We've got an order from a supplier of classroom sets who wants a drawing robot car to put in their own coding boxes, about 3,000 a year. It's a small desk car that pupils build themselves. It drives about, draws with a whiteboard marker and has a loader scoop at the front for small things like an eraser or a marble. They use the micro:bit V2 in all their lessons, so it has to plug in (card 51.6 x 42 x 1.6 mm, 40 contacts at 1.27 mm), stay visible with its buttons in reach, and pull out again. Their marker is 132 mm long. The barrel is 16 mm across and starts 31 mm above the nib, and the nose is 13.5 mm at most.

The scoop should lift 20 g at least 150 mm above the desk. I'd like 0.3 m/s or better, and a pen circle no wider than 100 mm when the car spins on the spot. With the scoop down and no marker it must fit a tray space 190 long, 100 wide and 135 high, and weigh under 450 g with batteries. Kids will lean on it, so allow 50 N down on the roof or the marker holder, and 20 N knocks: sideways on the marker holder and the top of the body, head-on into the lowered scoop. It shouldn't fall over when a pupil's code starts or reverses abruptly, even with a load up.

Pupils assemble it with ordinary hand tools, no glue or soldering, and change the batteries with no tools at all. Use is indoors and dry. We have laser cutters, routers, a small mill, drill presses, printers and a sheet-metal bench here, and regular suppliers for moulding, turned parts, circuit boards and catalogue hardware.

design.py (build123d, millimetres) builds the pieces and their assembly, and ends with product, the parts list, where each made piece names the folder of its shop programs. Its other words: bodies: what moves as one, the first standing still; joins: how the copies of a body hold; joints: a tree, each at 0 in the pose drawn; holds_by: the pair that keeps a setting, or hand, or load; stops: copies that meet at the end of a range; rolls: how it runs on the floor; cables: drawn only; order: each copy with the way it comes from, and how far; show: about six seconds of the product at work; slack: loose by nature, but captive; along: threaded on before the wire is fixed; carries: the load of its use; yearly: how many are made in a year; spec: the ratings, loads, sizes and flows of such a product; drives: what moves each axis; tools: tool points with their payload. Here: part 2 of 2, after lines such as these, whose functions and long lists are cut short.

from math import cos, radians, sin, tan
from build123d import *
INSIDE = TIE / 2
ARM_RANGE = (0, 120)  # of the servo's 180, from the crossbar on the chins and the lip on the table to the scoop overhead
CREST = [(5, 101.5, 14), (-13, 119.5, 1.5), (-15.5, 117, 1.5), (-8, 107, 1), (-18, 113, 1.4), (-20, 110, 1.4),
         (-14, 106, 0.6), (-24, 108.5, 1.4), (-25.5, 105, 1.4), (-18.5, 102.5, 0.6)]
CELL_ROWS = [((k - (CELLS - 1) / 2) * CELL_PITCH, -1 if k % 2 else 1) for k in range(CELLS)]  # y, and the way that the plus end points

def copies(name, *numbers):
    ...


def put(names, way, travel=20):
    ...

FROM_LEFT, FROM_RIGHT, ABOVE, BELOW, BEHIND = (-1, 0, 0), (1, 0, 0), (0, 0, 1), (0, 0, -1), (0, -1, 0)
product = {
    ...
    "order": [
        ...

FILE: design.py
        # The buyer closes the body lying on its left side, and steers base, wall and roof into their slots in turn
        put("@right side", FROM_RIGHT, 40), put(copies("Tie screw", 4, 5, 6), FROM_RIGHT),
        {"group": "loader", "steps": [
            put("Right arm-1", ABOVE), put("Horn-1", FROM_RIGHT), put(copies("Horn screw", 1, 2, 3, 4), FROM_RIGHT),
            put("Long crossbar-1", FROM_LEFT), put("Crossbar screw-2", FROM_RIGHT),
            put("Middle crossbar-1", FROM_LEFT), put("Short crossbar-1", FROM_LEFT),
            put("Scoop floor-1", FROM_LEFT), put("Scoop back-1", FROM_LEFT)]},
        put("@loader", FROM_RIGHT, 100), put("Hub screw-3", FROM_RIGHT), put("Crossbar screw-1", FROM_LEFT),
        *[step for n, way in ((1, FROM_LEFT), (2, FROM_RIGHT)) for step in (put([f"Wheel-{n}", f"Tyre-{n}"], way), put(f"Hub screw-{n}", way))],
        # Board, plugs, cells and controller go in and come out with the body closed; a straight driver reaches the board's four screws
        {"group": "holder", "steps": [put("Battery holder-1", ABOVE), put("Pull ribbon-1", BEHIND, 60)]},
        {"group": "electronics", "steps": [
            put("Carrier board-1", ABOVE), put("Edge socket-1", ABOVE), put(copies("Servo header", 1, 2, 3), BELOW),
            put(["Power switch-1", "Switch knob-1"], ABOVE), put("@holder", ABOVE)]},
        {"put": ["@electronics"], "path": [[0, 0, 2], [0, 130, 0]]},
        put(copies("Holder screw", 1, 2), ABOVE, 70), put(copies("Board screw", 1, 2), ABOVE, 70), put(copies("Servo plug", 1, 2, 3), BELOW, 45),
        # To change the cells, pull the controller and then the ribbon
        *[{"put": [f"Cell-{n}"], "path": [[0, 0, 11], [0, 12 - y, 0], [0, 0, 60]]} for n, (y, _) in enumerate(CELL_ROWS, 1)],
        put("Controller-1", ABOVE, 60),
    ],
    "show": [
        {"move": {"roll": 150}, "seconds": 1.5},
        {"move": {"arm": 50}, "seconds": 0.8},
        {"move": {"roll": 0}, "seconds": 1.5},
        {"move": {"arm": ARM_RANGE[1]}, "seconds": 1},
        {"move": {"arm": ARM_RANGE[0]}, "seconds": 1.2},
    ],
    "spec": {
        "grams": 340,
        "volts": 6,
        # A hand that leans on the roof or pushes the marker home, and knocks on cage, crest and scoop
        "loads": [{"on": "Top plate-1", "newtons": 50, "way": list(BELOW)}, {"on": "Upper ring-1", "newtons": 50, "way": list(BELOW)},
                  {"on": "Upper ring-1", "newtons": 20, "way": list(FROM_RIGHT)},
                  {"on": "Right side-1", "newtons": 20, "way": list(FROM_RIGHT), "at": [INSIDE, *CREST[2][:2]]},
                  {"on": "Scoop floor-1", "newtons": 20, "way": [0, -1, 0]}],
    },
}
